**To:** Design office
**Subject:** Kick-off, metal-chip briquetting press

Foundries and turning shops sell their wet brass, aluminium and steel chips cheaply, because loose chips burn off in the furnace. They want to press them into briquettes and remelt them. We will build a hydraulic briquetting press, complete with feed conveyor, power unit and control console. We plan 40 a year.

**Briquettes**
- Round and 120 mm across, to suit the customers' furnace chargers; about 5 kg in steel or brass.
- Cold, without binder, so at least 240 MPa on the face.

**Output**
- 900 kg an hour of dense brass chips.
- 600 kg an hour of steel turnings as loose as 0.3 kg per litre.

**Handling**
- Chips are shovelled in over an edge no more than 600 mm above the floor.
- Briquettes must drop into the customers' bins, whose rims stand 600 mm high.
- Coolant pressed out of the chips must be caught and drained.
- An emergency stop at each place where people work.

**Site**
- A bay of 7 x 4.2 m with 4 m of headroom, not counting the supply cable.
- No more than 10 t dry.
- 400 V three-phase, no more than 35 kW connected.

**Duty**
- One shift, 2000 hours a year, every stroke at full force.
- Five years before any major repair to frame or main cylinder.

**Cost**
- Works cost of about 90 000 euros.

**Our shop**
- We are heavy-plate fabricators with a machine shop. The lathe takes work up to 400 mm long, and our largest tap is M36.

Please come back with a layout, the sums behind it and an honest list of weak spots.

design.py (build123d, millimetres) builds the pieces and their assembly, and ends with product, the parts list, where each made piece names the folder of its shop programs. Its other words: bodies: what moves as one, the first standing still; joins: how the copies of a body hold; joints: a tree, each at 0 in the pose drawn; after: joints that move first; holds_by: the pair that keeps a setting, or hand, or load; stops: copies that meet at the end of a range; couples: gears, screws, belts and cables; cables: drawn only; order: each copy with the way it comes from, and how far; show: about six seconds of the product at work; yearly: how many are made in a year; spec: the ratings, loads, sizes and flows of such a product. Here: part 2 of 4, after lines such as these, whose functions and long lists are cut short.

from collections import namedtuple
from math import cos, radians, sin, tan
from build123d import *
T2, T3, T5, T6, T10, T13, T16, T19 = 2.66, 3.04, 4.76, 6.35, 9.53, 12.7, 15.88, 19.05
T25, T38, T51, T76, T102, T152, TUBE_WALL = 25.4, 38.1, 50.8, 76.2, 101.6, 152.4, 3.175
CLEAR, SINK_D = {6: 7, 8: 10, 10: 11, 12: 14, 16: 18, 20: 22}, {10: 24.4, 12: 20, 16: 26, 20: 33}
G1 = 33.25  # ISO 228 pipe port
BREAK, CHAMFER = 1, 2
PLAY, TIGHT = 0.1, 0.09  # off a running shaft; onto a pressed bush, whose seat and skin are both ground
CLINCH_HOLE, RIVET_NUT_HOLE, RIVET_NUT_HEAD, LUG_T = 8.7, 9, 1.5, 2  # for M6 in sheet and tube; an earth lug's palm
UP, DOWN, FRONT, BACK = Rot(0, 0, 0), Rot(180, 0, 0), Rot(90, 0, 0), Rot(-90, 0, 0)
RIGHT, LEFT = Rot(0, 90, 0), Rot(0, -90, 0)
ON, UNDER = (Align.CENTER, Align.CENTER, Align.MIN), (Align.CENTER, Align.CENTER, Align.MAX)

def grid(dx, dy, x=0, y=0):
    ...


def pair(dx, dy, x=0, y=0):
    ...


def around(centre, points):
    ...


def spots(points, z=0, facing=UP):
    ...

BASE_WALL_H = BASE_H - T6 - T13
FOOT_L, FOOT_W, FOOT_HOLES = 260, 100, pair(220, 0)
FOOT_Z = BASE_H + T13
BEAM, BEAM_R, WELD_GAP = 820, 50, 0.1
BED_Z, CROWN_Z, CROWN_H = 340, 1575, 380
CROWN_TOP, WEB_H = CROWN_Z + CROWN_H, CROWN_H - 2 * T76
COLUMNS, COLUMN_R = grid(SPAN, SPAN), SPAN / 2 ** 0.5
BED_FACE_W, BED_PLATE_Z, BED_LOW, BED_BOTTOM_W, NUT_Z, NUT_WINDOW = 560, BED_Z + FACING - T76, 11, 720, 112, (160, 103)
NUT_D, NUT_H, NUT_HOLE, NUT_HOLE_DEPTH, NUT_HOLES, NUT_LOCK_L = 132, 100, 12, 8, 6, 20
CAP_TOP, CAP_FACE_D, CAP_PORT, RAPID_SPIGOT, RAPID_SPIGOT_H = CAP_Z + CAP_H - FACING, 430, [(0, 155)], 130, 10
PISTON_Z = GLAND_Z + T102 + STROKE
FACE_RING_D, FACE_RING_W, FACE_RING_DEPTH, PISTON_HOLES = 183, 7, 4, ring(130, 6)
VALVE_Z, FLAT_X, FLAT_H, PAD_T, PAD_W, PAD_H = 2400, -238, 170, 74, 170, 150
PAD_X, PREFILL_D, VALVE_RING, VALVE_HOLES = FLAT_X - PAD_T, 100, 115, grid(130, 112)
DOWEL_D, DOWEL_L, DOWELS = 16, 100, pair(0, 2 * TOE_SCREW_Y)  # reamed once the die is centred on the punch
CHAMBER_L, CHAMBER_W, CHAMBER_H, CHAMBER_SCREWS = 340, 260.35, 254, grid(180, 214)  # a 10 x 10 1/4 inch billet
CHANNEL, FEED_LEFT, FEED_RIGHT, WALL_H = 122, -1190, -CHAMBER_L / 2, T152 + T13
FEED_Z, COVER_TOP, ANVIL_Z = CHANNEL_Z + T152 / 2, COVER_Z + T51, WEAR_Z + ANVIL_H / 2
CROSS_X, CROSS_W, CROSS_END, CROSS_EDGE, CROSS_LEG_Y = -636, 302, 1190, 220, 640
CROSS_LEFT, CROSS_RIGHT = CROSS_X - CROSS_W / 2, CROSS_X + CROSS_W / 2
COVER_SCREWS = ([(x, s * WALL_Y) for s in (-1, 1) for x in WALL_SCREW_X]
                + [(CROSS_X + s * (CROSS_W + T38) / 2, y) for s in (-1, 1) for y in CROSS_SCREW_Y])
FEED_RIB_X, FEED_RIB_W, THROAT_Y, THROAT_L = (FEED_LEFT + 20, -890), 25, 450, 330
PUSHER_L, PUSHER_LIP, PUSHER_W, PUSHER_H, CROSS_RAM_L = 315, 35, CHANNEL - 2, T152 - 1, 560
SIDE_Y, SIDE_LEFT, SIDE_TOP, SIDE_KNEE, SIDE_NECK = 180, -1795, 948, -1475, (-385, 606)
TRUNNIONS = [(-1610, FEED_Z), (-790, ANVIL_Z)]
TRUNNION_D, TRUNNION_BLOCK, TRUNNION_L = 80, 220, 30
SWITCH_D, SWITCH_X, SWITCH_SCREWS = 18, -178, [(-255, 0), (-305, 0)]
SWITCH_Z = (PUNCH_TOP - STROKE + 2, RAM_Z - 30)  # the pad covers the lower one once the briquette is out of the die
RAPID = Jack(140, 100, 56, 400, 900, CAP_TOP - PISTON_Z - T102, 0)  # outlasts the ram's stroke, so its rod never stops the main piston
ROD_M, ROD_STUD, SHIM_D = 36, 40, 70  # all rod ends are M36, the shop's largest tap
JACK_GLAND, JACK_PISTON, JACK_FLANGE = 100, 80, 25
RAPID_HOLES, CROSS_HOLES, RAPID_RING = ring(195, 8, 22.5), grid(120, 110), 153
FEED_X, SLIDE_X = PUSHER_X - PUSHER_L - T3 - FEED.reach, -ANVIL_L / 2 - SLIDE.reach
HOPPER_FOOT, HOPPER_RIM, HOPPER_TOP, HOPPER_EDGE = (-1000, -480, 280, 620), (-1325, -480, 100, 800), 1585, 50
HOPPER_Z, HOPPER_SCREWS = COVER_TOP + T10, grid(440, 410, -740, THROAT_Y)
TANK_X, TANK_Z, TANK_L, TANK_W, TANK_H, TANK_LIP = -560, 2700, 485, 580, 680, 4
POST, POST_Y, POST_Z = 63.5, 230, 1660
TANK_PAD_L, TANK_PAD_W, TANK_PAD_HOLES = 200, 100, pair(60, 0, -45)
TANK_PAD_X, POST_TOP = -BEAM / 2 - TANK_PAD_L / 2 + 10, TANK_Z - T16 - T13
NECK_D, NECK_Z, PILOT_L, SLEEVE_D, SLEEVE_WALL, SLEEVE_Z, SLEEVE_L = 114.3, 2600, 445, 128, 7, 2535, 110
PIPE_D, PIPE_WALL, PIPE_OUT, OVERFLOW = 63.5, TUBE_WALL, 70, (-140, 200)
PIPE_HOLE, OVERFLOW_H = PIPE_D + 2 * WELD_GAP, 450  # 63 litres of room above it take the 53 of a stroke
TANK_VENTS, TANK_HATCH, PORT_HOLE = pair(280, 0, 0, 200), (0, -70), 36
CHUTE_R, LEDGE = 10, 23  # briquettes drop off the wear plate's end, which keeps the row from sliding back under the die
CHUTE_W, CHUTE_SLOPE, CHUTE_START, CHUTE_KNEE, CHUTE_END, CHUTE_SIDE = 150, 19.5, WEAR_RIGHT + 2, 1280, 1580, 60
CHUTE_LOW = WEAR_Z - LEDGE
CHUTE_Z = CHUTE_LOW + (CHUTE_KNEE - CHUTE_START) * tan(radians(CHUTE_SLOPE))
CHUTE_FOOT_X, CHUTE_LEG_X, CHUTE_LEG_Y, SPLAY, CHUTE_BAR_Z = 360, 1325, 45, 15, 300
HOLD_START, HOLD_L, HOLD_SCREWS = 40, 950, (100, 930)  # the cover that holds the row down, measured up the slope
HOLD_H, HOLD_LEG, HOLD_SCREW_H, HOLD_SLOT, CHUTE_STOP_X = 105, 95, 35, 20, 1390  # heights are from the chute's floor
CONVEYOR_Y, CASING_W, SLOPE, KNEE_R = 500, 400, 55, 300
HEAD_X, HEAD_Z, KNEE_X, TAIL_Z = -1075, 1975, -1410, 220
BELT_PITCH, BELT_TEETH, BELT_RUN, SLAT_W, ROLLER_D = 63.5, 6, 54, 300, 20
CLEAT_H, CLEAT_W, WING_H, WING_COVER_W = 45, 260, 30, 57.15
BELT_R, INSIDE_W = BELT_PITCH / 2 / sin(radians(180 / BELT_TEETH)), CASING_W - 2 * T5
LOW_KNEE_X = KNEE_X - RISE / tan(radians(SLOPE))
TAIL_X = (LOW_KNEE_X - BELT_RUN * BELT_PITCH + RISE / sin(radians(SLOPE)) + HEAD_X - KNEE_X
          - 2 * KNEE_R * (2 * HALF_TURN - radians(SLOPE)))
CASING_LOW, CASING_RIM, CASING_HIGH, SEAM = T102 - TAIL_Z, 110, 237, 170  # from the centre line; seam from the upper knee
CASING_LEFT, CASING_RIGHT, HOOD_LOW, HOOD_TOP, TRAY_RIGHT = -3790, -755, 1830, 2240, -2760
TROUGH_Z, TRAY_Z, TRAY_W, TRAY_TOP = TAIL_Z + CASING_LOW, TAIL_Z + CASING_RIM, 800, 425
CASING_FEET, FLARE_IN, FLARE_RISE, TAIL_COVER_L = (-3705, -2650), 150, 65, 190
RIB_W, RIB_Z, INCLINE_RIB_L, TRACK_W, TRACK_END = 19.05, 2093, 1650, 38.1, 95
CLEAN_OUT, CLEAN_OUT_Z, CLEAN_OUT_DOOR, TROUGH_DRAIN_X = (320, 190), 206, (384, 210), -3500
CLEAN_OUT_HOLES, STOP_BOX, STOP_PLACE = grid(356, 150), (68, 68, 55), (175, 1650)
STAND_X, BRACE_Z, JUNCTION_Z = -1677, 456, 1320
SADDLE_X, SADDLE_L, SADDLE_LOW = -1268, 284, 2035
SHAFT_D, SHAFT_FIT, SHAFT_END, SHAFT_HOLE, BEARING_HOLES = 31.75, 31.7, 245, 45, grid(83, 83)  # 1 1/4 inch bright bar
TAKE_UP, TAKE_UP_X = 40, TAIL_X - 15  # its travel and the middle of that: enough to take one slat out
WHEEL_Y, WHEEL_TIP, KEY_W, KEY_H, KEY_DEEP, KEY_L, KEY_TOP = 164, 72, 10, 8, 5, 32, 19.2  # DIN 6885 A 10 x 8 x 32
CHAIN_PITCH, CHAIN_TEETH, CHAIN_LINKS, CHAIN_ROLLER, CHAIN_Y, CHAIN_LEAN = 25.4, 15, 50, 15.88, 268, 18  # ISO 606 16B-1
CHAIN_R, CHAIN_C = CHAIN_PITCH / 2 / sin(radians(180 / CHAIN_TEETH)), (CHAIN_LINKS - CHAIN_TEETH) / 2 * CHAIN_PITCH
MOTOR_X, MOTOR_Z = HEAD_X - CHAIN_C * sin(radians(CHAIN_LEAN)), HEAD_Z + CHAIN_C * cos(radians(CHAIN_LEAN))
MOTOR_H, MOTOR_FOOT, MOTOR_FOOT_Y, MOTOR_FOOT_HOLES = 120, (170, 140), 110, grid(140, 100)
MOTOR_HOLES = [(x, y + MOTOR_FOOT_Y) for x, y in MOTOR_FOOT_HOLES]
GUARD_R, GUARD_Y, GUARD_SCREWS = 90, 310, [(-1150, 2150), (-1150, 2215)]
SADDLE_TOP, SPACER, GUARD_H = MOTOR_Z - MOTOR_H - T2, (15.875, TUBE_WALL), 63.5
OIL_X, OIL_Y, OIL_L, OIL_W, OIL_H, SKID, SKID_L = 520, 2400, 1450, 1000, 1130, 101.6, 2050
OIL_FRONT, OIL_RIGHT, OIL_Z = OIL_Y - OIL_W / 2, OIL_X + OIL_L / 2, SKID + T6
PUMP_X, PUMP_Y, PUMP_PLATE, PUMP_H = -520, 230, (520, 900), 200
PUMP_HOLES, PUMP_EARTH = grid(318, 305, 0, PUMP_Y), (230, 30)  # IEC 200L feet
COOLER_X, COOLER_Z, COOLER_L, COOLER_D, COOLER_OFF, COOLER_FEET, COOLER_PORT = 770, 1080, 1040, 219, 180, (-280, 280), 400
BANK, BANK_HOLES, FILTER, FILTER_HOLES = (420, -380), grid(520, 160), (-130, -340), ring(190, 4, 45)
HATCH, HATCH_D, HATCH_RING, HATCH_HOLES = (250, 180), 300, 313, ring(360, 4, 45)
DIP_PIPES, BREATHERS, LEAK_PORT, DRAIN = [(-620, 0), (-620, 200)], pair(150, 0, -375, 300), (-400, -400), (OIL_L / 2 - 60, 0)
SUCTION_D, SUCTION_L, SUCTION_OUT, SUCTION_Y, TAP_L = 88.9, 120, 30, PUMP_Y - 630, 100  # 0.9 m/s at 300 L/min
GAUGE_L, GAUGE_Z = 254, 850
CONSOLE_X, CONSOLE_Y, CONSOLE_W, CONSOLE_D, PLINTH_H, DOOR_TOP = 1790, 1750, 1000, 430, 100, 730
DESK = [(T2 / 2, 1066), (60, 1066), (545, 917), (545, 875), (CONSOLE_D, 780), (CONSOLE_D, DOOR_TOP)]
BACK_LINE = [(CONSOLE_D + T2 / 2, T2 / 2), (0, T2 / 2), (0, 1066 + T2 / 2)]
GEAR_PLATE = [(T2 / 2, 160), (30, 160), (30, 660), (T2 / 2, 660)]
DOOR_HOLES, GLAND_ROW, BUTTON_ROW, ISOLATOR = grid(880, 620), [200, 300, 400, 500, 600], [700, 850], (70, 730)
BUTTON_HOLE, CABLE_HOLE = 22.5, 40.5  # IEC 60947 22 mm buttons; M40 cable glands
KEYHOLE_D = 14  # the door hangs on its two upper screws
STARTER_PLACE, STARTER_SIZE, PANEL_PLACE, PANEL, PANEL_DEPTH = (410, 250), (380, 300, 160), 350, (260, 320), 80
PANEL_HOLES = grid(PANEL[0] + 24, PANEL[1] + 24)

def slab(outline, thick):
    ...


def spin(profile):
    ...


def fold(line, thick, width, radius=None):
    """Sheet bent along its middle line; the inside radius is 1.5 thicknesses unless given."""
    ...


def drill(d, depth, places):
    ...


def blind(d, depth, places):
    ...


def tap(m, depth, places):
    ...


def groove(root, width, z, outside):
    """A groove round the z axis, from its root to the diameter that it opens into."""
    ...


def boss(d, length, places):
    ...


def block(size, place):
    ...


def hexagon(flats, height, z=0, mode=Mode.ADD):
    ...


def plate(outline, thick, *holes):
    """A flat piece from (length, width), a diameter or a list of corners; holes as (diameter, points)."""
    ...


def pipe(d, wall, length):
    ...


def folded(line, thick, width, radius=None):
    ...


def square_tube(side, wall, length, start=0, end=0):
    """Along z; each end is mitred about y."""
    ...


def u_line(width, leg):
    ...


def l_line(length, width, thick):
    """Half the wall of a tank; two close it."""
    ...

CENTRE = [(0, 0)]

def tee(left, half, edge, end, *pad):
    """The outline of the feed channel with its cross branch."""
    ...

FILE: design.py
def make_feed_cover():
    left, rear = HOPPER_FOOT[0] - HOPPER_EDGE, HOPPER_FOOT[3] + HOPPER_EDGE
    with BuildPart() as cover:
        slab(tee(FEED_LEFT, CHAMBER_W / 2, CROSS_EDGE, CROSS_END + T38,
                 (CROSS_X - CROSS_EDGE, rear), (left, rear), (left, CHAMBER_W / 2)), T38)
        with Locations((CROSS_X, THROAT_Y)):
            Box(CROSS_W, THROAT_L, T38, align=ON, mode=Mode.SUBTRACT)
        drill(CLEAR[16], T38, spots(COVER_SCREWS, T38))
        tap(12, 22, spots(HOPPER_SCREWS + SWITCH_SCREWS, T38))
    return cover.part

def make_feed_pusher():  # its hollow nose completes the chamber's wall
    with BuildPart() as pusher:
        block((PUSHER_L, PUSHER_W, PUSHER_H), Pos(-PUSHER_L / 2, 0))
        drill(CHANNEL, PUSHER_H, [Pos(PUSHER_LIP, 0, PUSHER_H)])
        tap(ROD_M, ROD_STUD + 5, [Pos(-PUSHER_L, 0, T152 / 2) * LEFT])
    return pusher.part


def make_rod_shim():  # its gauge is chosen so that the stroke ends 1 mm clear of punch or pusher
    return plate(SHIM_D, T3, (ROD_M + 1, CENTRE))


def make_cross_ram_block():
    with BuildPart() as face:
        Box(CROSS_W - 2, T76, PUSHER_H, align=ON)
        tap(ROD_M, ROD_STUD + 5, [Pos(0, T76 / 2, T152 / 2) * BACK])
    return face.part


CROSS_HOOD = u_line(CROSS_W - 6 - T6, PUSHER_H - 2 - T6 / 2)


def make_cross_ram_hood():  # shuts the hopper's throat while the ram is forward
    return folded(CROSS_HOOD, T6, CROSS_RAM_L - 2 * T76)


SWITCH_HOLE = SWITCH_D + 0.5
SWITCH_POST = [(SWITCH_X - 155, T13 / 2), (SWITCH_X, T13 / 2), (SWITCH_X, SWITCH_Z[1] + 25 - COVER_TOP)]


def make_switch_post():
    with BuildPart() as post:
        fold(SWITCH_POST, T13, 50)
        drill(CLEAR[12], T13, [Pos(x, T13, 25) * BACK for x, _ in SWITCH_SCREWS])
        drill(SWITCH_HOLE, T13, [Pos(SWITCH_X + T13 / 2, z - COVER_TOP, 25) * RIGHT for z in SWITCH_Z])
    return post.part


def hopper_wall(k):
    """The inside plane of wall k (front, right, rear, left) and its outline; the walls meet corner to corner."""
    foot, rim = [[Vector(x, y, z) for x, y in ((a, c), (b, c), (b, d), (a, d), (a, c))]
                 for (a, b, c, d), z in ((HOPPER_FOOT, HOPPER_Z), (HOPPER_RIM, HOPPER_TOP))]
    plane = Plane(foot[k], foot[k + 1] - foot[k], (foot[k + 1] - foot[k]).cross(rim[k] - foot[k]))
    lift = -T3 * plane.z_dir.Z / (HOPPER_TOP - HOPPER_Z)
    corners = [foot[k] + (rim[k] - foot[k]) * lift, foot[k + 1] + (rim[k + 1] - foot[k + 1]) * lift, rim[k + 1], rim[k]]
    return plane.location, [tuple(plane.to_local_coords(p))[:2] for p in corners]


def make_hopper_front():
    return plate(hopper_wall(0)[1], T3)


def make_hopper_right():
    return plate(hopper_wall(1)[1], T3)


def make_hopper_rear():
    return plate(hopper_wall(2)[1], T3)


def make_hopper_left():
    return plate(hopper_wall(3)[1], T3)


RAMP_SHARE = 0.98  # of the hopper's height
RAMP_TOP = [foot + (rim - foot) * RAMP_SHARE for foot, rim in zip((*HOPPER_FOOT, HOPPER_Z), (*HOPPER_RIM, HOPPER_TOP))]
RAMP_FOOT = Vector(CROSS_LEFT - T3, THROAT_Y, HOPPER_Z)
RAMP_RUN = Vector(RAMP_TOP[0], THROAT_Y, RAMP_TOP[-1]) - RAMP_FOOT
RAMP = Plane(RAMP_FOOT, (0, 1, 0), Vector(0, 1, 0).cross(RAMP_RUN)).location


def make_hopper_ramp():  # leads the chips from the left wall down to the throat, at 50 degrees
    foot, rim = HOPPER_FOOT[3] - THROAT_Y, RAMP_TOP[3] - THROAT_Y
    return plate([(-foot, 0), (foot, 0), (rim, RAMP_RUN.length), (-rim, RAMP_RUN.length)], T3)


def make_hopper_flange():
    left, _, front, rear = HOPPER_FOOT
    with BuildPart() as flange:
        with BuildSketch():
            with Locations(((left - HOPPER_EDGE + CROSS_X + CROSS_EDGE) / 2, THROAT_Y)):
                Rectangle(CROSS_X + CROSS_EDGE - left + HOPPER_EDGE, rear - front + 2 * HOPPER_EDGE)
            with Locations((CROSS_X, THROAT_Y)):
                Rectangle(CROSS_W, THROAT_L, mode=Mode.SUBTRACT)
        extrude(amount=T10)
        drill(CLEAR[12], T10, spots(HOPPER_SCREWS, T10))
    return flange.part


# Prefill tank

TANK_POST_TUBE = (POST, 4.763, POST_TOP - POST_Z)


def make_tank_post():
    return square_tube(*TANK_POST_TUBE)


def make_post_plate():
    return plate((TANK_PAD_L, TANK_PAD_W), T13, (CLEAR[12], TANK_PAD_HOLES))


def make_tank_pad():
    return plate((TANK_PAD_L, TANK_PAD_W), T16, (12, TANK_PAD_HOLES))


def make_prefill_floor():
    return plate((TANK_L + 2 * TANK_LIP, TANK_W + 2 * TANK_LIP), T6, (NECK_D + 2 * WELD_GAP, CENTRE), (PIPE_HOLE, [OVERFLOW]))


PREFILL_WALL = l_line(TANK_L, TANK_W, T3)


def make_prefill_wall():
    return folded(PREFILL_WALL, T3, TANK_H)


def make_prefill_lid():
    return plate((TANK_L, TANK_W), T13, (G1, TANK_VENTS), (HATCH_D, [TANK_HATCH]), (12, around(TANK_HATCH, HATCH_HOLES)))


def make_port_boss():  # gives thin plate a full pipe thread
    return plate(70, T16, (G1, CENTRE))


def make_prefill_neck():
    return pipe(NECK_D, T6, TANK_Z + T6 - NECK_Z)


def make_overflow_pipe():
    return pipe(PIPE_D, PIPE_WALL, PIPE_OUT + T6 + OVERFLOW_H)


# Chute

CHUTE_LINE = [(CHUTE_START + 1, CHUTE_LOW - T5 / 2), (CHUTE_KNEE, CHUTE_Z - T5 / 2), (CHUTE_END, CHUTE_Z - T5 / 2)]
CHUTE_LEG_L = (CHUTE_Z - T5) / cos(radians(SPLAY))
CHUTE_BAR_L = 2 * (CHUTE_LEG_Y + (CHUTE_Z - T5 - CHUTE_BAR_Z) * tan(radians(SPLAY))) - T51 / cos(radians(SPLAY))
CHUTE_LEG_TUBE, CHUTE_BAR_TUBE = (T51, TUBE_WALL, CHUTE_LEG_L, SPLAY, SPLAY), (T38, TUBE_WALL, CHUTE_BAR_L, SPLAY, -SPLAY)


def make_chute_floor():
    return folded(CHUTE_LINE, T5, CHUTE_W, CHUTE_R)

def make_chute_side():
    heel, low = CHUTE_FOOT_X + 40, CHUTE_Z - 12
    return plate([(CHUTE_START, BED_Z + T13), (heel, BED_Z + T13), (heel, low - (CHUTE_KNEE - heel) * tan(radians(CHUTE_SLOPE))),
                  (CHUTE_KNEE, low), (CHUTE_END, low), (CHUTE_END, CHUTE_Z + CHUTE_SIDE), (CHUTE_KNEE - 10, CHUTE_Z + CHUTE_SIDE),
                  (CHUTE_START, CHUTE_LOW + CHUTE_SIDE + 4)], T5)


def make_chute_leg():
    return square_tube(*CHUTE_LEG_TUBE)


def make_chute_bar():
    return square_tube(*CHUTE_BAR_TUBE)


CHUTE_HOOD = u_line(CHUTE_W + 2 * (T5 + T10) + T3, HOLD_LEG)


def make_chute_cover():  # keeps the row down and in; its slots set the height
    with BuildPart() as cover:
        fold(CHUTE_HOOD, T3, HOLD_L)
        with BuildSketch(Plane.YZ):
            with Locations(*[(HOLD_H + T3 / 2 - HOLD_SCREW_H, s - HOLD_START) for s in HOLD_SCREWS]):
                SlotCenterToCenter(HOLD_SLOT, CLEAR[6])
        extrude(amount=CHUTE_W, both=True, mode=Mode.SUBTRACT)
    return cover.part


def make_cover_pad():
    return plate((40, 40), T10, (6, CENTRE))


# Conveyor

def incline(offset, down=0, z=None):
    """A point beside the sloping centre line: so far down from the upper knee, or at the height z."""
    s, c = sin(radians(SLOPE)), cos(radians(SLOPE))
    down = down if z is None else (HEAD_Z + offset * c - z) / s
    return KNEE_X - offset * s - down * c, HEAD_Z + offset * c - down * s


def course(offset, start, end):
    """The corners of a line beside the belt's centre line, and the radii of its two knees."""
    low, high = TAIL_Z + offset, HEAD_Z + offset
    return [(start, low), incline(offset, z=low), incline(offset, z=high), (end, high)], [KNEE_R - offset, KNEE_R + offset]


def make_casing_side():
    feet = [(x + dx, z) for x in CASING_FEET for dx, z in ((-T51, TROUGH_Z), (-T51, 0), (T51, 0), (T51, TROUGH_Z))]
    step = (TRAY_RIGHT, incline(CASING_HIGH, z=0)[0])
    with BuildPart() as side:
        slab([(CASING_LEFT, TROUGH_Z), *feet, incline(CASING_LOW, z=TROUGH_Z), incline(CASING_LOW, SEAM), incline(CASING_HIGH, SEAM),
              (TRAY_RIGHT, (step[0] - step[1]) * tan(radians(SLOPE))), (TRAY_RIGHT, TRAY_Z), (CASING_LEFT, TRAY_Z)], T5)
        with BuildSketch():  # slots let the tail shaft take up the belt
            with Locations((TAKE_UP_X, TAIL_Z)):
                SlotCenterToCenter(TAKE_UP, SHAFT_HOLE)
                with Locations(*BEARING_HOLES):
                    SlotCenterToCenter(TAKE_UP, CLEAR[10])
        extrude(amount=T5, mode=Mode.SUBTRACT)
    return side.part


def make_head_side():
    with BuildPart() as side:
        slab([incline(CASING_LOW, SEAM), incline(CASING_LOW, z=HOOD_LOW), (CASING_RIGHT, HOOD_LOW), (CASING_RIGHT, HOOD_TOP),
              incline(CASING_HIGH, z=HOOD_TOP), incline(CASING_HIGH, SEAM)], T5)
        drill(SHAFT_HOLE, T5, [Pos(HEAD_X, HEAD_Z, T5)])
        drill(CLEAR[10], T5, spots([(HEAD_X + x, HEAD_Z + z) for x, z in BEARING_HOLES], T5))
    return side.part


FLOOR_LINE, FLOOR_RADII = course(CASING_LOW + T3 / 2, CASING_LEFT, KNEE_X + 200)
FLOOR_JOINT = incline(CASING_LOW + T3 / 2, z=400)
TROUGH_FLOOR, INCLINE_FLOOR = [*FLOOR_LINE[:2], FLOOR_JOINT], [FLOOR_JOINT, *FLOOR_LINE[2:]]
HOOD = [(incline(CASING_HIGH, z=HOOD_TOP)[0], HOOD_TOP - T3 / 2), (CASING_RIGHT - T3 / 2, HOOD_TOP - T3 / 2), (CASING_RIGHT - T3 / 2, HOOD_LOW)]
FLARE = [(FLARE_IN, T3 / 2), (CASING_W / 2 + 10, T3 / 2), ((TRAY_W - T3) / 2, FLARE_RISE), ((TRAY_W - T3) / 2, TRAY_TOP - TRAY_Z)]

SADDLE = u_line(CASING_W + T13, SADDLE_TOP - T13 / 2 - SADDLE_LOW)


def make_trough_floor():
    with BuildPart() as floor:
        fold(TROUGH_FLOOR, T3, INSIDE_W)
        drill(PORT_HOLE, T3, [Pos(TROUGH_DRAIN_X, TROUGH_Z, INSIDE_W / 2) * FRONT])
    return floor.part


def make_incline_floor():
    return folded(INCLINE_FLOOR, T3, INSIDE_W, FLOOR_RADII[1] - T3 / 2)


def make_head_hood():
    return folded(HOOD, T3, INSIDE_W)


def make_tray_flare():
    return folded(FLARE, T3, TRAY_RIGHT - CASING_LEFT)


def make_tail_plate():
    half = [(CASING_W / 2, TROUGH_Z), (CASING_W / 2, TRAY_Z - 10), (TRAY_W / 2, TRAY_Z + FLARE_RISE - 10), (TRAY_W / 2, TRAY_TOP)]
    with BuildPart() as tail:
        slab(half + [(-y, z) for y, z in reversed(half)], T3)
        with Locations((0, CLEAN_OUT_Z)):
            Box(*CLEAN_OUT, T3, align=ON, mode=Mode.SUBTRACT)
        drill(CLINCH_HOLE, T3, spots(around((0, CLEAN_OUT_Z), CLEAN_OUT_HOLES), T3))
    return tail.part


def make_tail_door():  # for raking out the trough
    return plate(CLEAN_OUT_DOOR, T3, (CLEAR[6], CLEAN_OUT_HOLES))


STOP_HOLES = pair(STOP_BOX[0] + 20, 0)


def make_stop_pad():
    return plate((STOP_BOX[0] + 50, 40), T10, (6, STOP_HOLES))


def make_tray_cheek():
    return plate([(CASING_W / 2, TRAY_Z - 10), (TRAY_W / 2, TRAY_Z + FLARE_RISE - 10), (TRAY_W / 2, TRAY_TOP), (CASING_W / 2, TRAY_TOP + 35)], T3)


def make_tail_cover():
    return plate((TAIL_COVER_L, CASING_W), T3)


CASING_FOOT_TUBE = (T102, TUBE_WALL, INSIDE_W)


def make_casing_foot():
    return square_tube(*CASING_FOOT_TUBE)


def make_incline_rib():
    return plate((RIB_W, T6), INCLINE_RIB_L)


def make_head_rib():
    return plate((RIB_W, T6), CASING_RIGHT - SADDLE_X - SADDLE_L / 2 - 10)


def make_joint_rib():
    return plate((RIB_W, T6), CASING_RIM - CASING_LOW - 10)


# The belt's rollers run between flat bars
TRACK_GAP = ROLLER_D / 2 + T6 / 2 + 0.5
TRACKS = {name: course(offset, TAIL_X + TRACK_END, HEAD_X - TRACK_END) for name, offset in
          (("top", BELT_R + TRACK_GAP + 1), ("carrying", BELT_R - TRACK_GAP), ("return", -BELT_R - TRACK_GAP))}
KNEE_SHOE = TRACK_GAP + 1 - BELT_R
TRACKS["knee"] = ([*course(KNEE_SHOE, LOW_KNEE_X - 300, 0)[0][:2], incline(KNEE_SHOE, z=480)], [KNEE_R - KNEE_SHOE])
TRACKS["wing"] = course(BELT_R + WING_H + 5 + T6 / 2, TAIL_X, HEAD_X - TRACK_END)


def track(name, width=TRACK_W):
    with BuildPart() as bar:
        with BuildSketch():
            with BuildLine():
                FilletPolyline(*TRACKS[name][0], radius=TRACKS[name][1])
            trace(line_width=T6)
        extrude(amount=width, dir=(0, 0, 1))
    return bar.part


def make_top_track():
    return track("top")


def make_carrying_track():
    return track("carrying")


def make_return_track():
    return track("return")


def make_knee_track():
    return track("knee")


def make_wing_cover():  # laps the belt's wings, so that no chips fall between belt and casing
    return track("wing", WING_COVER_W)


STAND_TOP = (STAND_X - incline(CASING_LOW, z=0)[0]) * tan(radians(SLOPE))
STAND_POST_TUBE, STAND_TIE_TUBE = (POST, TUBE_WALL, STAND_TOP - FOOT_Z, 0, SLOPE), (T51, TUBE_WALL, CASING_W - 2 * POST)
STAND_BRACE_TUBE = (T51, TUBE_WALL, STAND_X - POST / 2 - incline(CASING_LOW, z=BRACE_Z)[0], 0, SLOPE - 90)
JUNCTION = (130, 80, 160)
JUNCTION_SCREWS = [Pos(POST / 2, 0, JUNCTION_Z - FOOT_Z + z) * RIGHT for z, _ in pair(JUNCTION[0] + 20, 0)]


def make_stand_post():
    with BuildPart() as post:
        add(square_tube(*STAND_POST_TUBE))
        drill(RIVET_NUT_HOLE, 4, JUNCTION_SCREWS)
    return post.part


def make_stand_brace():
    return square_tube(*STAND_BRACE_TUBE)


def make_stand_tie():
    return square_tube(*STAND_TIE_TUBE)


def make_motor_saddle():
    x0, top = SADDLE_X - SADDLE_L / 2, SADDLE_TOP - T13 / 2
    with BuildPart() as saddle:
        fold(SADDLE, T13, SADDLE_L)
        drill(12, T13, [Pos(y, -T13 / 2, SADDLE_L - (MOTOR_X + x - x0)) * FRONT for x, y in MOTOR_HOLES])
        drill(8, T13, [Pos(CASING_W / 2 + T13, top - z, SADDLE_L - (x - x0)) * RIGHT for x, z in GUARD_SCREWS])
    return saddle.part


def make_motor_shim():  # its gauge sets the chain's slack
    return plate(MOTOR_FOOT, T2, (CLEAR[12], MOTOR_FOOT_HOLES))


def make_take_up_lug():
    with BuildPart() as lug:
        Box(T25, T38, T25, align=ON)
        drill(10, T25, [Pos(T25 / 2, 0, T25 / 2) * RIGHT])
    return lug.part


def shaft(end, keys):
    with BuildPart() as bar:
        boss(SHAFT_FIT, end + SHAFT_END, [Pos(0, 0, -SHAFT_END)])
        with BuildSketch(Plane.YZ.offset(SHAFT_D / 2)):
            with Locations(*[(0, z) for z in keys]):
                SlotOverall(KEY_L, KEY_W, rotation=90)
        extrude(amount=-KEY_DEEP, mode=Mode.SUBTRACT)
    return bar.part


TAIL_KEYS = [-WHEEL_Y, WHEEL_Y]
HEAD_KEYS, HEAD_SHAFT_END = [*TAIL_KEYS, CHAIN_Y + 12], CHAIN_Y + 32


def make_head_shaft():
    return shaft(HEAD_SHAFT_END, HEAD_KEYS)


def make_tail_shaft():
    return shaft(SHAFT_END, TAIL_KEYS)


def toothed(teeth, pitch_r, tip_r, roller, thick):
    """A chain wheel about z = 0, with a tooth gap on +x."""
    r, flank = roller / 2 + 0.3, radians(35)
    with BuildSketch(mode=Mode.PRIVATE) as gap:
        Circle(r)
        Polygon(*[(-r * sin(flank) + run * cos(flank), s * (r * cos(flank) + run * sin(flank)))
                  for s, run in ((-1, 0), (-1, roller), (1, roller), (1, 0))], align=None)
    with BuildSketch() as wheel:
        Circle(tip_r)
        with PolarLocations(pitch_r, teeth):
            add(gap.sketch, mode=Mode.SUBTRACT)
    extrude(wheel.sketch, amount=thick / 2, both=True)


def keyed_bore():
    Hole(SHAFT_D / 2)
    with Locations((KEY_TOP / 2, 0)):
        Box(KEY_TOP, KEY_W, 100, mode=Mode.SUBTRACT)


def make_belt_sprocket():
    with BuildPart() as wheel:
        toothed(BELT_TEETH, BELT_R, WHEEL_TIP, ROLLER_D, T19)
        keyed_bore()
        with Locations((0, 0, T19 / 2)):
            CounterSinkHole(SHAFT_D / 2, SHAFT_D / 2 + BREAK, counter_sink_angle=90)
        drill(8, BELT_R - KEY_TOP, [Pos(BELT_R, 0) * RIGHT])
        blind(9, BELT_R - KEY_TOP - 16, [Pos(BELT_R, 0) * RIGHT])
    return wheel.part


GUARD = Pos(HEAD_X, CONVEYOR_Y + GUARD_Y, HEAD_Z) * BACK * Rot(0, 0, -90 - CHAIN_LEAN)


def guard_plate(screw_hole, shaft_hole=None):
    with BuildPart() as face:
        with BuildSketch():
            with Locations((CHAIN_C / 2, 0)):
                SlotCenterToCenter(CHAIN_C, 2 * GUARD_R + T6)
        extrude(amount=T2)
        drill(screw_hole, T2, [GUARD.inverse() * Pos(x, CONVEYOR_Y + GUARD_Y + T2, z) * BACK for x, z in GUARD_SCREWS])
        if shaft_hole:
            drill(shaft_hole, T2, spots([(0, 0), (CHAIN_C, 0)], T2))
    return face.part


def make_guard_face():
    return guard_plate(CLEAR[8])


def make_guard_back():
    return guard_plate(SPACER[0] + 2 * WELD_GAP, SHAFT_D + 10)


def make_guard_rim():
    with BuildPart() as rim:
        with BuildSketch():
            with Locations((CHAIN_C / 2, 0)):
                SlotCenterToCenter(CHAIN_C, 2 * GUARD_R + TUBE_WALL)
                SlotCenterToCenter(CHAIN_C, 2 * GUARD_R - TUBE_WALL, mode=Mode.SUBTRACT)
            with Locations((CHAIN_C / 2, -GUARD_R)):
                Rectangle(1, 10, mode=Mode.SUBTRACT)
        extrude(amount=-GUARD_H)
    return rim.part


def make_guard_spacer():
    return pipe(*SPACER, GUARD_Y - CASING_W / 2 - T13)


# Power unit

SKID_TUBE = (SKID, T6, SKID_L)


def make_skid():
    return square_tube(*SKID_TUBE)


def make_oil_tank_floor():
    return plate((OIL_L + 4 * TANK_LIP, OIL_W + 4 * TANK_LIP), T6, (PORT_HOLE, [DRAIN]))


OIL_WALL = l_line(OIL_L, OIL_W, T5)


def make_oil_tank_wall():
    return folded(OIL_WALL, T5, OIL_H)


GAUGE_AT = Pos(-HATCH[0], -OIL_W / 2, GAUGE_Z) * FRONT * Rot(0, 0, 90)
GAUGE_BOLTS, SUCTION_AT = spots(pair(GAUGE_L, 0)), Pos(OIL_L / 2, -SUCTION_Y, SKID + T19 + PUMP_H - OIL_Z) * RIGHT


def make_oil_tank_rear_wall():
    with BuildPart() as wall:
        fold(OIL_WALL, T5, OIL_H)
        drill(CLEAR[12], T5, [GAUGE_AT * bolt for bolt in GAUGE_BOLTS])
        drill(SUCTION_D + 2 * WELD_GAP, T5, [SUCTION_AT])
    return wall.part


def make_suction_pipe():
    return pipe(SUCTION_D, PIPE_WALL, SUCTION_L)


LID_SCREWS = around(BANK, BANK_HOLES) + around(FILTER, FILTER_HOLES) + around(HATCH, HATCH_HOLES)


def make_oil_tank_lid():
    return plate((OIL_L, OIL_W), T13, (12, LID_SCREWS), (HATCH_D, [HATCH]), (132, [FILTER]), (PIPE_HOLE, DIP_PIPES),
                 (G1, [*BREATHERS, LEAK_PORT]))


def hatch_blank():
    return plate(HATCH_D + 100, T13, (CLEAR[12], HATCH_HOLES))


def make_hatch():  # for cleaning a tank
    with BuildPart() as hatch:
        add(hatch_blank())
        groove(HATCH_RING - FACE_RING_W, 2 * FACE_RING_DEPTH, 0, HATCH_RING + FACE_RING_W)
    return hatch.part


def make_dip_pipe():
    return pipe(PIPE_D, PIPE_WALL, OIL_H)


def make_pump_plate():
    with BuildPart() as bed:
        add(plate(PUMP_PLATE, T19, (16, PUMP_HOLES)))
        tap(6, 12, spots([PUMP_EARTH], T19))
    return bed.part


# Console

def console_side(*holes):
    with BuildPart() as side:
        with BuildSketch():
            Polygon((0, T2 / 2), (CONSOLE_D, T2 / 2), *DESK[-2:0:-1], (0, DESK[0][1]), align=None)
            offset(amount=T2 / 2, kind=Kind.INTERSECTION)
        extrude(amount=T2, dir=(0, 0, 1))
        for hole in holes:
            drill(BUTTON_HOLE, T2, spots([hole], T2))
    return side.part


def make_console_near_side():
    return console_side(ISOLATOR)


def make_console_far_side():
    return console_side()


CONSOLE = Pos(CONSOLE_X, CONSOLE_Y + CONSOLE_W, PLINTH_H) * FRONT
GLANDS = [Pos(-T2 / 2, 90, z) * LEFT for z in GLAND_ROW]
DESK_SLOPE = Vector(DESK[2]) - Vector(DESK[1])
*BUTTONS, PANEL_AT = [Plane(Vector(*DESK[1], z) + DESK_SLOPE / 2, DESK_SLOPE, Vector(0, 0, 1).cross(DESK_SLOPE)).offset(T2 / 2).location
                      for z in (*BUTTON_ROW, PANEL_PLACE)]
STARTER_AT = Pos(GEAR_PLATE[1][0] + T2 / 2, *STARTER_PLACE) * RIGHT * Rot(0, 0, 90)
STARTER_SCREWS = [STARTER_AT * hole for hole in spots(pair(STARTER_SIZE[0] + 20, 0))]
PANEL_SCREWS, CONSOLE_EARTH = [PANEL_AT * hole for hole in spots(PANEL_HOLES)], STARTER_AT * Pos(0, 240)


def make_console_back():
    with BuildPart() as back:
        fold(BACK_LINE, T2, CONSOLE_W)
        drill(CABLE_HOLE, T2, GLANDS)
    return back.part


def make_console_desk():
    with BuildPart() as desk:
        fold(DESK, T2, CONSOLE_W)
        drill(BUTTON_HOLE, T2, BUTTONS)
        drill(CLINCH_HOLE, T2, PANEL_SCREWS)
        with Locations(PANEL_AT):
            Box(*PANEL, 4 * T2, mode=Mode.SUBTRACT)
    return desk.part


def make_console_front():
    with BuildPart() as front:
        Box(CONSOLE_W, DOOR_TOP - T2, T2, align=ON)
        Box(CONSOLE_W - 170, DOOR_TOP - 160, T2, align=ON, mode=Mode.SUBTRACT)
        drill(CLINCH_HOLE, T2, spots(DOOR_HOLES, T2))
    return front.part


def make_console_door():
    upper = [(x, y) for x, y in DOOR_HOLES if y > 0]
    with BuildPart() as door:
        add(plate((CONSOLE_W - 80, DOOR_TOP - 70), T2, (CLEAR[6], DOOR_HOLES), (KEYHOLE_D, around((0, -KEYHOLE_D), upper))))
        with Locations(*around((0, -KEYHOLE_D / 2), upper)):
            Box(CLEAR[6], KEYHOLE_D, T2, align=ON, mode=Mode.SUBTRACT)
    return door.part


def make_gear_plate():  # carries the starter
    with BuildPart() as gear:
        fold(GEAR_PLATE, T2, CONSOLE_W)
        drill(CLINCH_HOLE, T2, [*STARTER_SCREWS, CONSOLE_EARTH])
    return gear.part


PLINTH = u_line(CONSOLE_W - 20, CONSOLE_D / 2 - 10)

CONSOLE_FEET = pair(0, CONSOLE_W - 20 + T2 + FOOT_W, CONSOLE_X + CONSOLE_D / 2, CONSOLE_Y + CONSOLE_W / 2)  # for M12 anchors


def make_plinth():
    return folded(PLINTH, T2, PLINTH_H)


# Bought: fasteners and seals

def socket_screw(m, length):  # ISO 4762
    with BuildPart() as screw:
        Cylinder(0.75 * m, m, align=ON)
        Cylinder(m / 2, length, align=UNDER)
        hexagon({12: 10, 16: 14, 20: 17}[m], 0.55 * m, 0.45 * m, Mode.SUBTRACT)
    return screw.part


HEX = {6: (10, 4), 8: (13, 5.3), 10: (16, 6.4), 12: (18, 7.5), 16: (24, 10)}  # across flats, head height


def hex_screw(m, length):  # ISO 4017
    with BuildPart() as screw:
        hexagon(*HEX[m])
        Cylinder(m / 2, length, align=UNDER)
    return screw.part


def sunk_screw(length):  # ISO 10642 M10
    with BuildPart() as screw:
        spin([(0, 0), (0, -length), (5, -length), (5, -6.2), (11.2, 0)])
        hexagon(6, 4.4, -4.4, Mode.SUBTRACT)
    return screw.part


def set_screw(m, length):  # ISO 4026
    with BuildPart() as screw:
        Cylinder(m / 2, length, align=UNDER)
        hexagon(m / 2, 0.4 * length, -0.4 * length, Mode.SUBTRACT)
    return screw.part


def make_square_neck_bolt():  # ISO 8678 M10 x 30; its neck keeps it from turning in the slot
    with BuildPart() as bolt:
        spin([(0, -30), (5, -30), (5, 0), (10.75, 0), (10.75, 1.5), (6, 4.8), (0, 5.8)])
        block((10.5, 10.5, 3), DOWN)
    return bolt.part


def make_dowel():  # ISO 2338
    with BuildPart() as pin:
        Cylinder(DOWEL_D / 2, DOWEL_L, align=ON)
        chamfer(pin.edges().filter_by(GeomType.CIRCLE), DOWEL_D / 10)
    return pin.part


def nut(m, flats, height):
    with BuildPart() as body:
        hexagon(flats, height)
        Hole(m / 2)
    return body.part


def make_clinch_nut():
    with BuildPart() as body:
        spin([(3, -0.9), (CLINCH_HOLE / 2, -0.9), (CLINCH_HOLE / 2, 0), (5.5, 0), (5.5, 4), (3, 4)])
    return body.part


def make_rivet_nut():  # drawn before it is set
    with BuildPart() as body:
        spin([(3, -16.5), (4.45, -16.5), (4.45, 0), (6.5, 0), (6.5, RIVET_NUT_HEAD), (3.6, RIVET_NUT_HEAD), (3.6, -10), (3, -10)])
    return body.part


def make_key():
    with BuildPart() as key:
        with BuildSketch():
            SlotOverall(KEY_L, KEY_W)
        extrude(amount=KEY_H)
    return key.part


def o_ring(bore, cord):
    with BuildPart() as seal:
        Torus((bore + cord) / 2, cord / 2)
    return seal.part


def face_ring(groove_d):
    """It lies against the outer wall of its groove."""
    return o_ring(groove_d + FACE_RING_W - 10, 5)


def seal_ring(inside, outside, width):
    with BuildPart() as seal:
        Cylinder(outside / 2, width)
        Hole(inside / 2)
    return seal.part


def make_grease_nipple():  # DIN 71412 A, M10 x 1
    with BuildPart() as nipple:
        hexagon(11, 4)
        spin([(0, -5.5), (5, -5.5), (5, 0), (2.5, 4), (2.5, 7), (3.25, 9), (2, 12), (0, 12)])
    return nipple.part


# Bought: hydraulics. A cylinder's front face lies on z = 0, its rod points to +z and its ports to +x

def jack_ports(jack):
    return [Pos(jack.outer / 2 - 10, 0, z) * RIGHT for z in (50 - jack.length, -70)]

def jack_barrel(jack, trunnion=None, flange=None, holes=None):
    with BuildPart() as barrel:
        Cylinder(jack.outer / 2, jack.length, align=UNDER)
        if jack is RAPID:
            boss(jack.outer + 10, 110, [Pos(0, 0, -jack.length)])
        fillet(barrel.edges().group_by(Axis.Z)[0], jack.outer / 6)
        boss(36, 40, jack_ports(jack))
        if trunnion:
            block((jack.outer + 30, TRUNNION_BLOCK, 110), Pos(0, 0, trunnion - 55))
            boss(TRUNNION_D - PLAY, TRUNNION_BLOCK + 2 * TRUNNION_L, [Pos(0, TRUNNION_BLOCK / 2 + TRUNNION_L, trunnion) * FRONT])
        else:
            with Locations((0, 0, -JACK_FLANGE)):
                add(plate(flange, JACK_FLANGE, (CLEAR[20 if jack is RAPID else 16], holes)))
        if jack is RAPID:
            groove(RAPID_RING - FACE_RING_W, 2 * FACE_RING_DEPTH, 0, RAPID_RING + FACE_RING_W)
            add(plate(RAPID_SPIGOT - PLAY, RAPID_SPIGOT_H, (jack.rod + 0.1, CENTRE)))
        drill(jack.rod + 0.1, JACK_GLAND, [UP])
        drill(jack.bore + 0.1, jack.stroke + JACK_PISTON, [Pos(0, 0, -JACK_GLAND)])
    return barrel.part


def jack_rod(jack):
    rear = jack.out - jack.stroke - JACK_GLAND - JACK_PISTON
    with BuildPart() as rod:
        boss(jack.bore, JACK_PISTON, [Pos(0, 0, rear)])
        boss(jack.rod, jack.reach - rear, [Pos(0, 0, rear)])
        boss(ROD_M, ROD_STUD, [Pos(0, 0, jack.reach)])
    return rod.part


def make_elbow():
    with BuildPart() as elbow:
        boss(G1, 18, [DOWN])
        hexagon(41, 12)
        block((36, 36, 50), UP)
        boss(34, 50, [Pos(0, 0, 31) * BACK])
        drill(25, 64, [Pos(0, 0, -18) * DOWN])
        drill(24, 50, [Pos(0, 50, 31) * BACK])
    return elbow.part


def make_breather():
    with BuildPart() as breather:
        spin([(0, 60), (35, 60), (40, 55), (40, 25), (22, 20), (22, 0), (G1 / 2, 0), (G1 / 2, -14), (10, -14), (10, 50), (0, 50)])
    return breather.part


def make_drain_plug():
    with BuildPart() as plug:
        boss(G1, 12, [DOWN])
        hexagon(41, 14)
    return plug.part


def make_prefill_valve():
    face = PAD_X - TANK_X
    with BuildPart() as valve:
        block((JACK_FLANGE, PAD_W, PAD_H), Pos(face - JACK_FLANGE / 2, 0, -PAD_H / 2))
        boss(120, 180, [Pos(face, 0) * LEFT])
        block((290, 200, 170), Pos(-75, 0, -75))
        boss(160, 130, [UP])
        boss(NECK_D, 180, [UP])
        boss(110, PILOT_L, [LEFT])
        boss(20, 25, [Pos(-220, y, 10 + z) * LEFT for y, z in grid(150, 120)])
        with Locations(*[Pos(-150, -100, z) for z in (-25, 45)]):
            Box(100, 20, 45, mode=Mode.SUBTRACT)
        drill(CLEAR[20], JACK_FLANGE, [Pos(face, y, z) * RIGHT for y, z in VALVE_HOLES])
        drill(PREFILL_D, 150, [Pos(face, 0) * RIGHT])
        drill(VALVE_RING, FACE_RING_DEPTH, [Pos(face, 0) * RIGHT])
        drill(PREFILL_D, 110, [Pos(0, 0, 180)])
    return valve.part


def make_neck_sleeve():  # takes up what tank and valve are out of line
    return pipe(SLEEVE_D, SLEEVE_WALL, SLEEVE_L)


def make_hose_clip():
    with BuildPart() as clip:
        Cylinder(SLEEVE_D / 2 + 1, 20, align=ON)
        block((30, 12, 20), Pos(0, SLEEVE_D / 2 + 5))
        Hole(SLEEVE_D / 2 - 0.3)
    return clip.part


def make_suction_valve():
    with BuildPart() as valve:
        Cylinder(SUCTION_D / 2, TAP_L, align=ON)
        boss(135, TAP_L - 50, [Pos(0, 0, 25)])
        boss(20, 105, [Pos(0, 0, TAP_L / 2) * LEFT])
        block((8, 220, 25), Pos(-105, -90, TAP_L / 2 - 12.5))
        Hole(SUCTION_D / 2 - PIPE_WALL)
    return valve.part


def make_level_gauge():
    with BuildPart() as gauge:
        Box(GAUGE_L + 40, 40, 28, align=ON)
        with Locations((0, 0, 28)):
            Box(GAUGE_L - 40, 20, 6, mode=Mode.SUBTRACT)
        boss(12, 20, [bolt * DOWN for bolt in GAUGE_BOLTS])
    return gauge.part


def make_pump_set():
    y = PUMP_Y
    with BuildPart() as unit:
        boss(390, 620, [Pos(0, y - 290, PUMP_H) * BACK])
        fillet(unit.edges().group_by(Axis.Y)[-1], 40)
        boss(300, 200, [Pos(0, y - 290, PUMP_H) * FRONT])
        block((250, 280, 260), Pos(0, SUCTION_Y, PUMP_H - 130))
        block((390, 370, 26), Pos(0, y))
        block((200, 370, 80), Pos(0, y))
        block((190, 190, 110), Pos(0, y - 120, PUMP_H + 180))
        boss(70, 40, [Pos(0, y - 770, PUMP_H) * FRONT])
        boss(SUCTION_D, 20, [Pos(125, SUCTION_Y, PUMP_H) * RIGHT])
        boss(36, 40, [Pos(0, SUCTION_Y, PUMP_H + 130)])  # case drain
        drill(19, 26, spots(PUMP_HOLES, 26))
        drill(60, 400, spots(PUMP_HOLES, 426))
    return unit.part


def make_cooler():
    with BuildPart() as cooler:
        boss(COOLER_D, COOLER_L, [Pos(-COOLER_L / 2, 0, COOLER_OFF) * RIGHT])
        boss(COOLER_D + 36, 60, [Pos(x, 0, COOLER_OFF) * RIGHT for x in (-COOLER_L / 2 + 15, COOLER_L / 2 - 75)])
        boss(60, 150, [Pos(s * COOLER_PORT, 0, COOLER_OFF) * BACK for s in (-1, 1)])
        boss(42, 40, [Pos(-COOLER_L / 2, y, COOLER_OFF) * LEFT for y in (-55, 55)])  # for the site's cooling water
        for x in COOLER_FEET:
            block((TANK_PAD_L, TANK_PAD_W, T13), Pos(x, 0))
            block((20, TANK_PAD_W, 110), Pos(x + 60, 0))
            drill(CLEAR[12], T13, spots(around((x, 0), TANK_PAD_HOLES), T13))
    return cooler.part


STATIONS = [100 * k for k in range(-2, 3)]


def make_valve_bank():
    with BuildPart() as bank:
        Box(560, 200, T13, align=ON)
        Box(500, 120, 110, align=ON)
        for x in STATIONS:  # ISO 4401-07 faces
            block((90, 140, 65), Pos(x, 0, 110))
            boss(45, 220, [Pos(x, 110, 190) * FRONT])
            boss(36, 30, [Pos(x, -60, z) * FRONT for z in (40, 85)])
        boss(45, 30, [Pos(-250, 0, 65) * LEFT, Pos(250, 0, 65) * RIGHT])
        drill(CLEAR[12], T13, spots(BANK_HOLES, T13))
    return bank.part


def make_return_filter():
    with BuildPart() as body:
        spin([(0, -400), (65, -400), (65, 0), (112, 0), (112, T13), (72, T13), (72, 170), (55, 190), (0, 190)])
        boss(55, 100, [Pos(0, 0, 90) * FRONT])
        drill(CLEAR[12], T13, spots(FILTER_HOLES, T13))
    return body.part


# Bought: conveyor drive

def links(pins):
    return [Location(Plane((p + q) / 2, q - p, (0, 0, 1))) for p, q in zip(pins, pins[1:] + pins[:1])]


def belt_pins():
    def run(offset):
        corners, radii = course(offset, TAIL_X, HEAD_X)
        line = FilletPolyline(*corners, radius=radii).wire()
        return [line.position_at(k / BELT_RUN) for k in range(BELT_RUN + 1)]

    def wrap(x, z, angles):
        return [Vector(x, z) + Vector(BELT_R, 0).rotate(Axis.Z, a) for a in angles]

    return run(BELT_R) + wrap(HEAD_X, HEAD_Z, (30, -30)) + run(-BELT_R)[::-1] + wrap(TAIL_X, TAIL_Z, (210, 150))


def make_belt():  # hinged slats with side wings, every second with a cleat; the wings' laps are not drawn
    pins, outward = belt_pins(), (Align.CENTER, Align.MIN)
    with BuildPart() as belt:
        with BuildSketch():
            with Locations(*links(pins)):
                Rectangle(BELT_PITCH, 4)
            with Locations(*pins):
                Circle(7)
        extrude(amount=SLAT_W / 2, both=True)
        with BuildSketch():
            with Locations(*links(pins)[1::2]):
                Rectangle(4, CLEAT_H, align=outward)
        extrude(amount=CLEAT_W / 2, both=True)
        with BuildSketch(Plane.XY.offset(SLAT_W / 2 - 3), Plane.XY.offset(-SLAT_W / 2)):
            with Locations(*links(pins)):
                Rectangle(BELT_PITCH, WING_H, align=outward)
        extrude(amount=3)
    return belt.part


def make_side_chain():
    pins, half = belt_pins(), WHEEL_Y - SLAT_W / 2
    with BuildPart() as chain:
        with BuildSketch(Plane.XY.offset(half - 4), Plane.XY.offset(-half)):
            with Locations(*links(pins)):
                Rectangle(BELT_PITCH, 14)
        extrude(amount=4)
        with Locations(*pins):
            Cylinder(ROLLER_D / 2, 2 * half)
    return chain.part


def make_chain():
    straight, pins = CHAIN_C / CHAIN_PITCH, []
    for k in range(CHAIN_LINKS):
        back, s = divmod(k, CHAIN_LINKS / 2)
        arm = Vector(0, CHAIN_R).rotate(Axis.Z, -360 / CHAIN_TEETH * max(s - straight, 0))
        pin = arm + (min(s, straight) * CHAIN_PITCH, 0)
        pins.append(Vector(CHAIN_C, 0) - pin if back else pin)
    with BuildPart() as chain:
        with BuildSketch(Plane.XY.offset(8.5), Plane.XY.offset(-18)):
            with Locations(*links(pins)):
                Rectangle(CHAIN_PITCH, 16)
            with Locations(*pins):
                Circle(10.5)
        extrude(amount=9.5)
        with Locations(*pins):
            Cylinder(CHAIN_ROLLER / 2, 17)
    return chain.part


def make_chain_sprocket():
    with BuildPart() as wheel:
        toothed(CHAIN_TEETH, CHAIN_R, 66.5, CHAIN_ROLLER, 16.2)
        boss(78, 32, [UP])
        keyed_bore()
        drill(8, 22, [Pos(39, 0, 20) * RIGHT])
    return wheel.part


def make_bearing_housing():  # UCF206-20
    with BuildPart() as housing:
        with BuildSketch():
            RectangleRounded(108, 108, 12.5)
        extrude(amount=14)
        boss(80, 31, [UP])
        Hole(19.9)
        drill(12, 14, spots(BEARING_HOLES, 14))
    return housing.part


def make_bearing_ring():
    with BuildPart() as inner:
        boss(39.7, 38.1, [Pos(0, 0, 2.1)])
        Hole(SHAFT_D / 2)
        drill(6, 6, [Pos(20, 0, 35) * RIGHT])
    return inner.part


def make_gearmotor():
    with BuildPart() as motor:
        boss(165, 200, [Pos(0, -170) * BACK])
        fillet(motor.edges().group_by(Axis.Y)[0], 20)
        boss(180, 190, [Pos(0, 30) * BACK])
        block((*MOTOR_FOOT, T13), Pos(0, MOTOR_FOOT_Y, -MOTOR_H))
        block((70, MOTOR_FOOT[1], 60), Pos(0, MOTOR_FOOT_Y, -MOTOR_H))
        block((100, 100, 50), Pos(0, -20, -50) * RIGHT * Pos(-50, 0, 70))
        drill(CLEAR[12], T13, spots(MOTOR_HOLES, T13 - MOTOR_H))
        drill(SHAFT_D + 0.1, 60, [Pos(0, 220) * BACK])
    return motor.part


def make_gearmotor_shaft():
    with BuildPart() as output:
        boss(SHAFT_FIT, HEAD_SHAFT_END - 160, [Pos(0, 0, 160)])
        block((KEY_H, KEY_W, KEY_L), Pos(SHAFT_D / 2 - KEY_DEEP + KEY_H / 2, 0, HEAD_KEYS[2] - KEY_L / 2))
    return output.part


# Bought: electrics

def make_proximity_switch():
    return plate(SWITCH_D, 85)


def make_button(head, rise):
    with BuildPart() as button:
        spin([(0, -14), (11, -14), (11, 0), (15, 0), (15, 10), (head / 2, rise - 10), (head / 2, rise - 3), (head / 2 - 4, rise), (0, rise)])
    return button.part


def make_isolator():
    with BuildPart() as knob:
        Box(64, 64, 5, align=ON)
        boss(22, 14, [DOWN])
        boss(44, 18, [UP])
        block((12, 56, 32), UP)
    return knob.part


def contact_block(*size):
    with BuildPart() as contacts:
        Box(*size, align=ON)
        drill(22, 14, [DOWN])
    return contacts.part


def make_cable_gland():
    with BuildPart() as gland:
        hexagon(53, 11)
        boss(50, 46, [UP])
        boss(40, 15, [DOWN])
        Hole(14)
    return gland.part


def module(height, width, depth):
    with BuildPart() as unit:
        Box(height, width, depth, align=ON)
        Box(height + 40, 40, T5, align=ON)
        drill(CLEAR[6], T5, spots(pair(height + 20, 0), T5))
    return unit.part


def make_boxed_stop():
    with BuildPart() as station:
        add(module(*STOP_BOX))
        add(Pos(0, 0, STOP_BOX[2]) * make_button(40, 39))
    return station.part


def make_controller():
    with BuildPart() as panel:
        Box(PANEL[0] + 44, PANEL[1] + 44, T5, align=ON)
        Box(PANEL[0] - 2, PANEL[1] - 2, PANEL_DEPTH, align=UNDER)
        with Locations((0, 0, T5)):
            Box(PANEL[0] - 60, PANEL[1] - 50, 2, mode=Mode.SUBTRACT)
        drill(CLEAR[6], T5, spots(PANEL_HOLES, T5))
    return panel.part


def make_earth_lug():
    with BuildPart() as lug:
        block((24, 12, LUG_T), Pos(6, 0))
        boss(7.5, 11, [Pos(13, 0, 3.75) * RIGHT])
        Hole(3.2)
    return lug.part


def make_mains_plug():
    with BuildPart() as plug:
        spin([(0, 0), (30, 0), (52, 90), (65, 95), (65, 220), (41, 220), (41, 295), (0, 295)])
    return plug.part


# Places

def put(part, places):
    return [place * part for place in places]


def upright(x, y, z=0):
    """A plate that faces the front, with its rear face at y."""
    return Pos(x, y, z) * FRONT


def turned(place, angles=(0, 180)):
    return [Rot(0, 0, angle) * place for angle in angles]


def both_sides(thick, inside=INSIDE_W):
    return [upright(0, CONVEYOR_Y - inside / 2), upright(0, CONVEYOR_Y + inside / 2 + thick)]


def ribs(start, way):
    return [Plane((start[0], CONVEYOR_Y + s * (CASING_W + RIB_W) / 2, start[1]), (0, 1, 0), (way[0], 0, way[1])).location for s in (-1, 1)]


WALL_Z, PISTON_TOP, TANK_LID = T6 + BASE_WALL_H / 2, PISTON_Z + T102, Pos(TANK_X, 0, TANK_Z + T6 + TANK_H + T13)
GIRDER = Pos(0, 0, BED_PLATE_Z) * FRONT
NUTS = [Pos(x, y, NUT_Z - NUT_H) * Rot(0, 0, 180 * (y < 0)) for x, y in COLUMNS] + spots(COLUMNS, CROWN_TOP)
FEED_AT, SLIDE_AT = Pos(FEED_X, 0, FEED_Z) * RIGHT, Pos(SLIDE_X, 0, ANVIL_Z) * RIGHT
CROSS_AT = Pos(CROSS_X, CROSS_END + T38, FEED_Z) * FRONT * Rot(0, 0, -90)
RAPID_AT = Pos(0, 0, CAP_TOP) * DOWN * Rot(0, 0, -90)
CAPS = [Pos(x, s * SIDE_Y, z) * way for x, z in TRUNNIONS for s, way in ((-1, FRONT), (1, BACK))]
TANK_PADS = spots(pair(0, 2 * POST_Y, TANK_PAD_X))
SHAFT = BACK * Rot(0, 0, -90)  # the keys point up
HEAD, TAIL = Pos(HEAD_X, CONVEYOR_Y, HEAD_Z) * SHAFT, Pos(TAIL_X, CONVEYOR_Y, TAIL_Z) * SHAFT
MOTOR = Pos(MOTOR_X, CONVEYOR_Y, MOTOR_Z) * SHAFT * Rot(0, 0, 180 / CHAIN_TEETH)
BEARINGS = [axle * way * Pos(0, 0, CASING_W / 2) for axle in (HEAD, TAIL) for way in (DOWN, UP)]
WHEELS = [axle * Pos(0, 0, z) for axle in (HEAD, TAIL) for z in TAIL_KEYS]
PINIONS = [axle * Pos(0, 0, CHAIN_Y) for axle in (HEAD, MOTOR)]
LUGS = [Pos(TAIL_X + 85, CONVEYOR_Y + s * CASING_W / 2, TAIL_Z) * way for s, way in ((-1, FRONT), (1, BACK))]
KEY_SEAT = SHAFT_D / 2 - KEY_DEEP
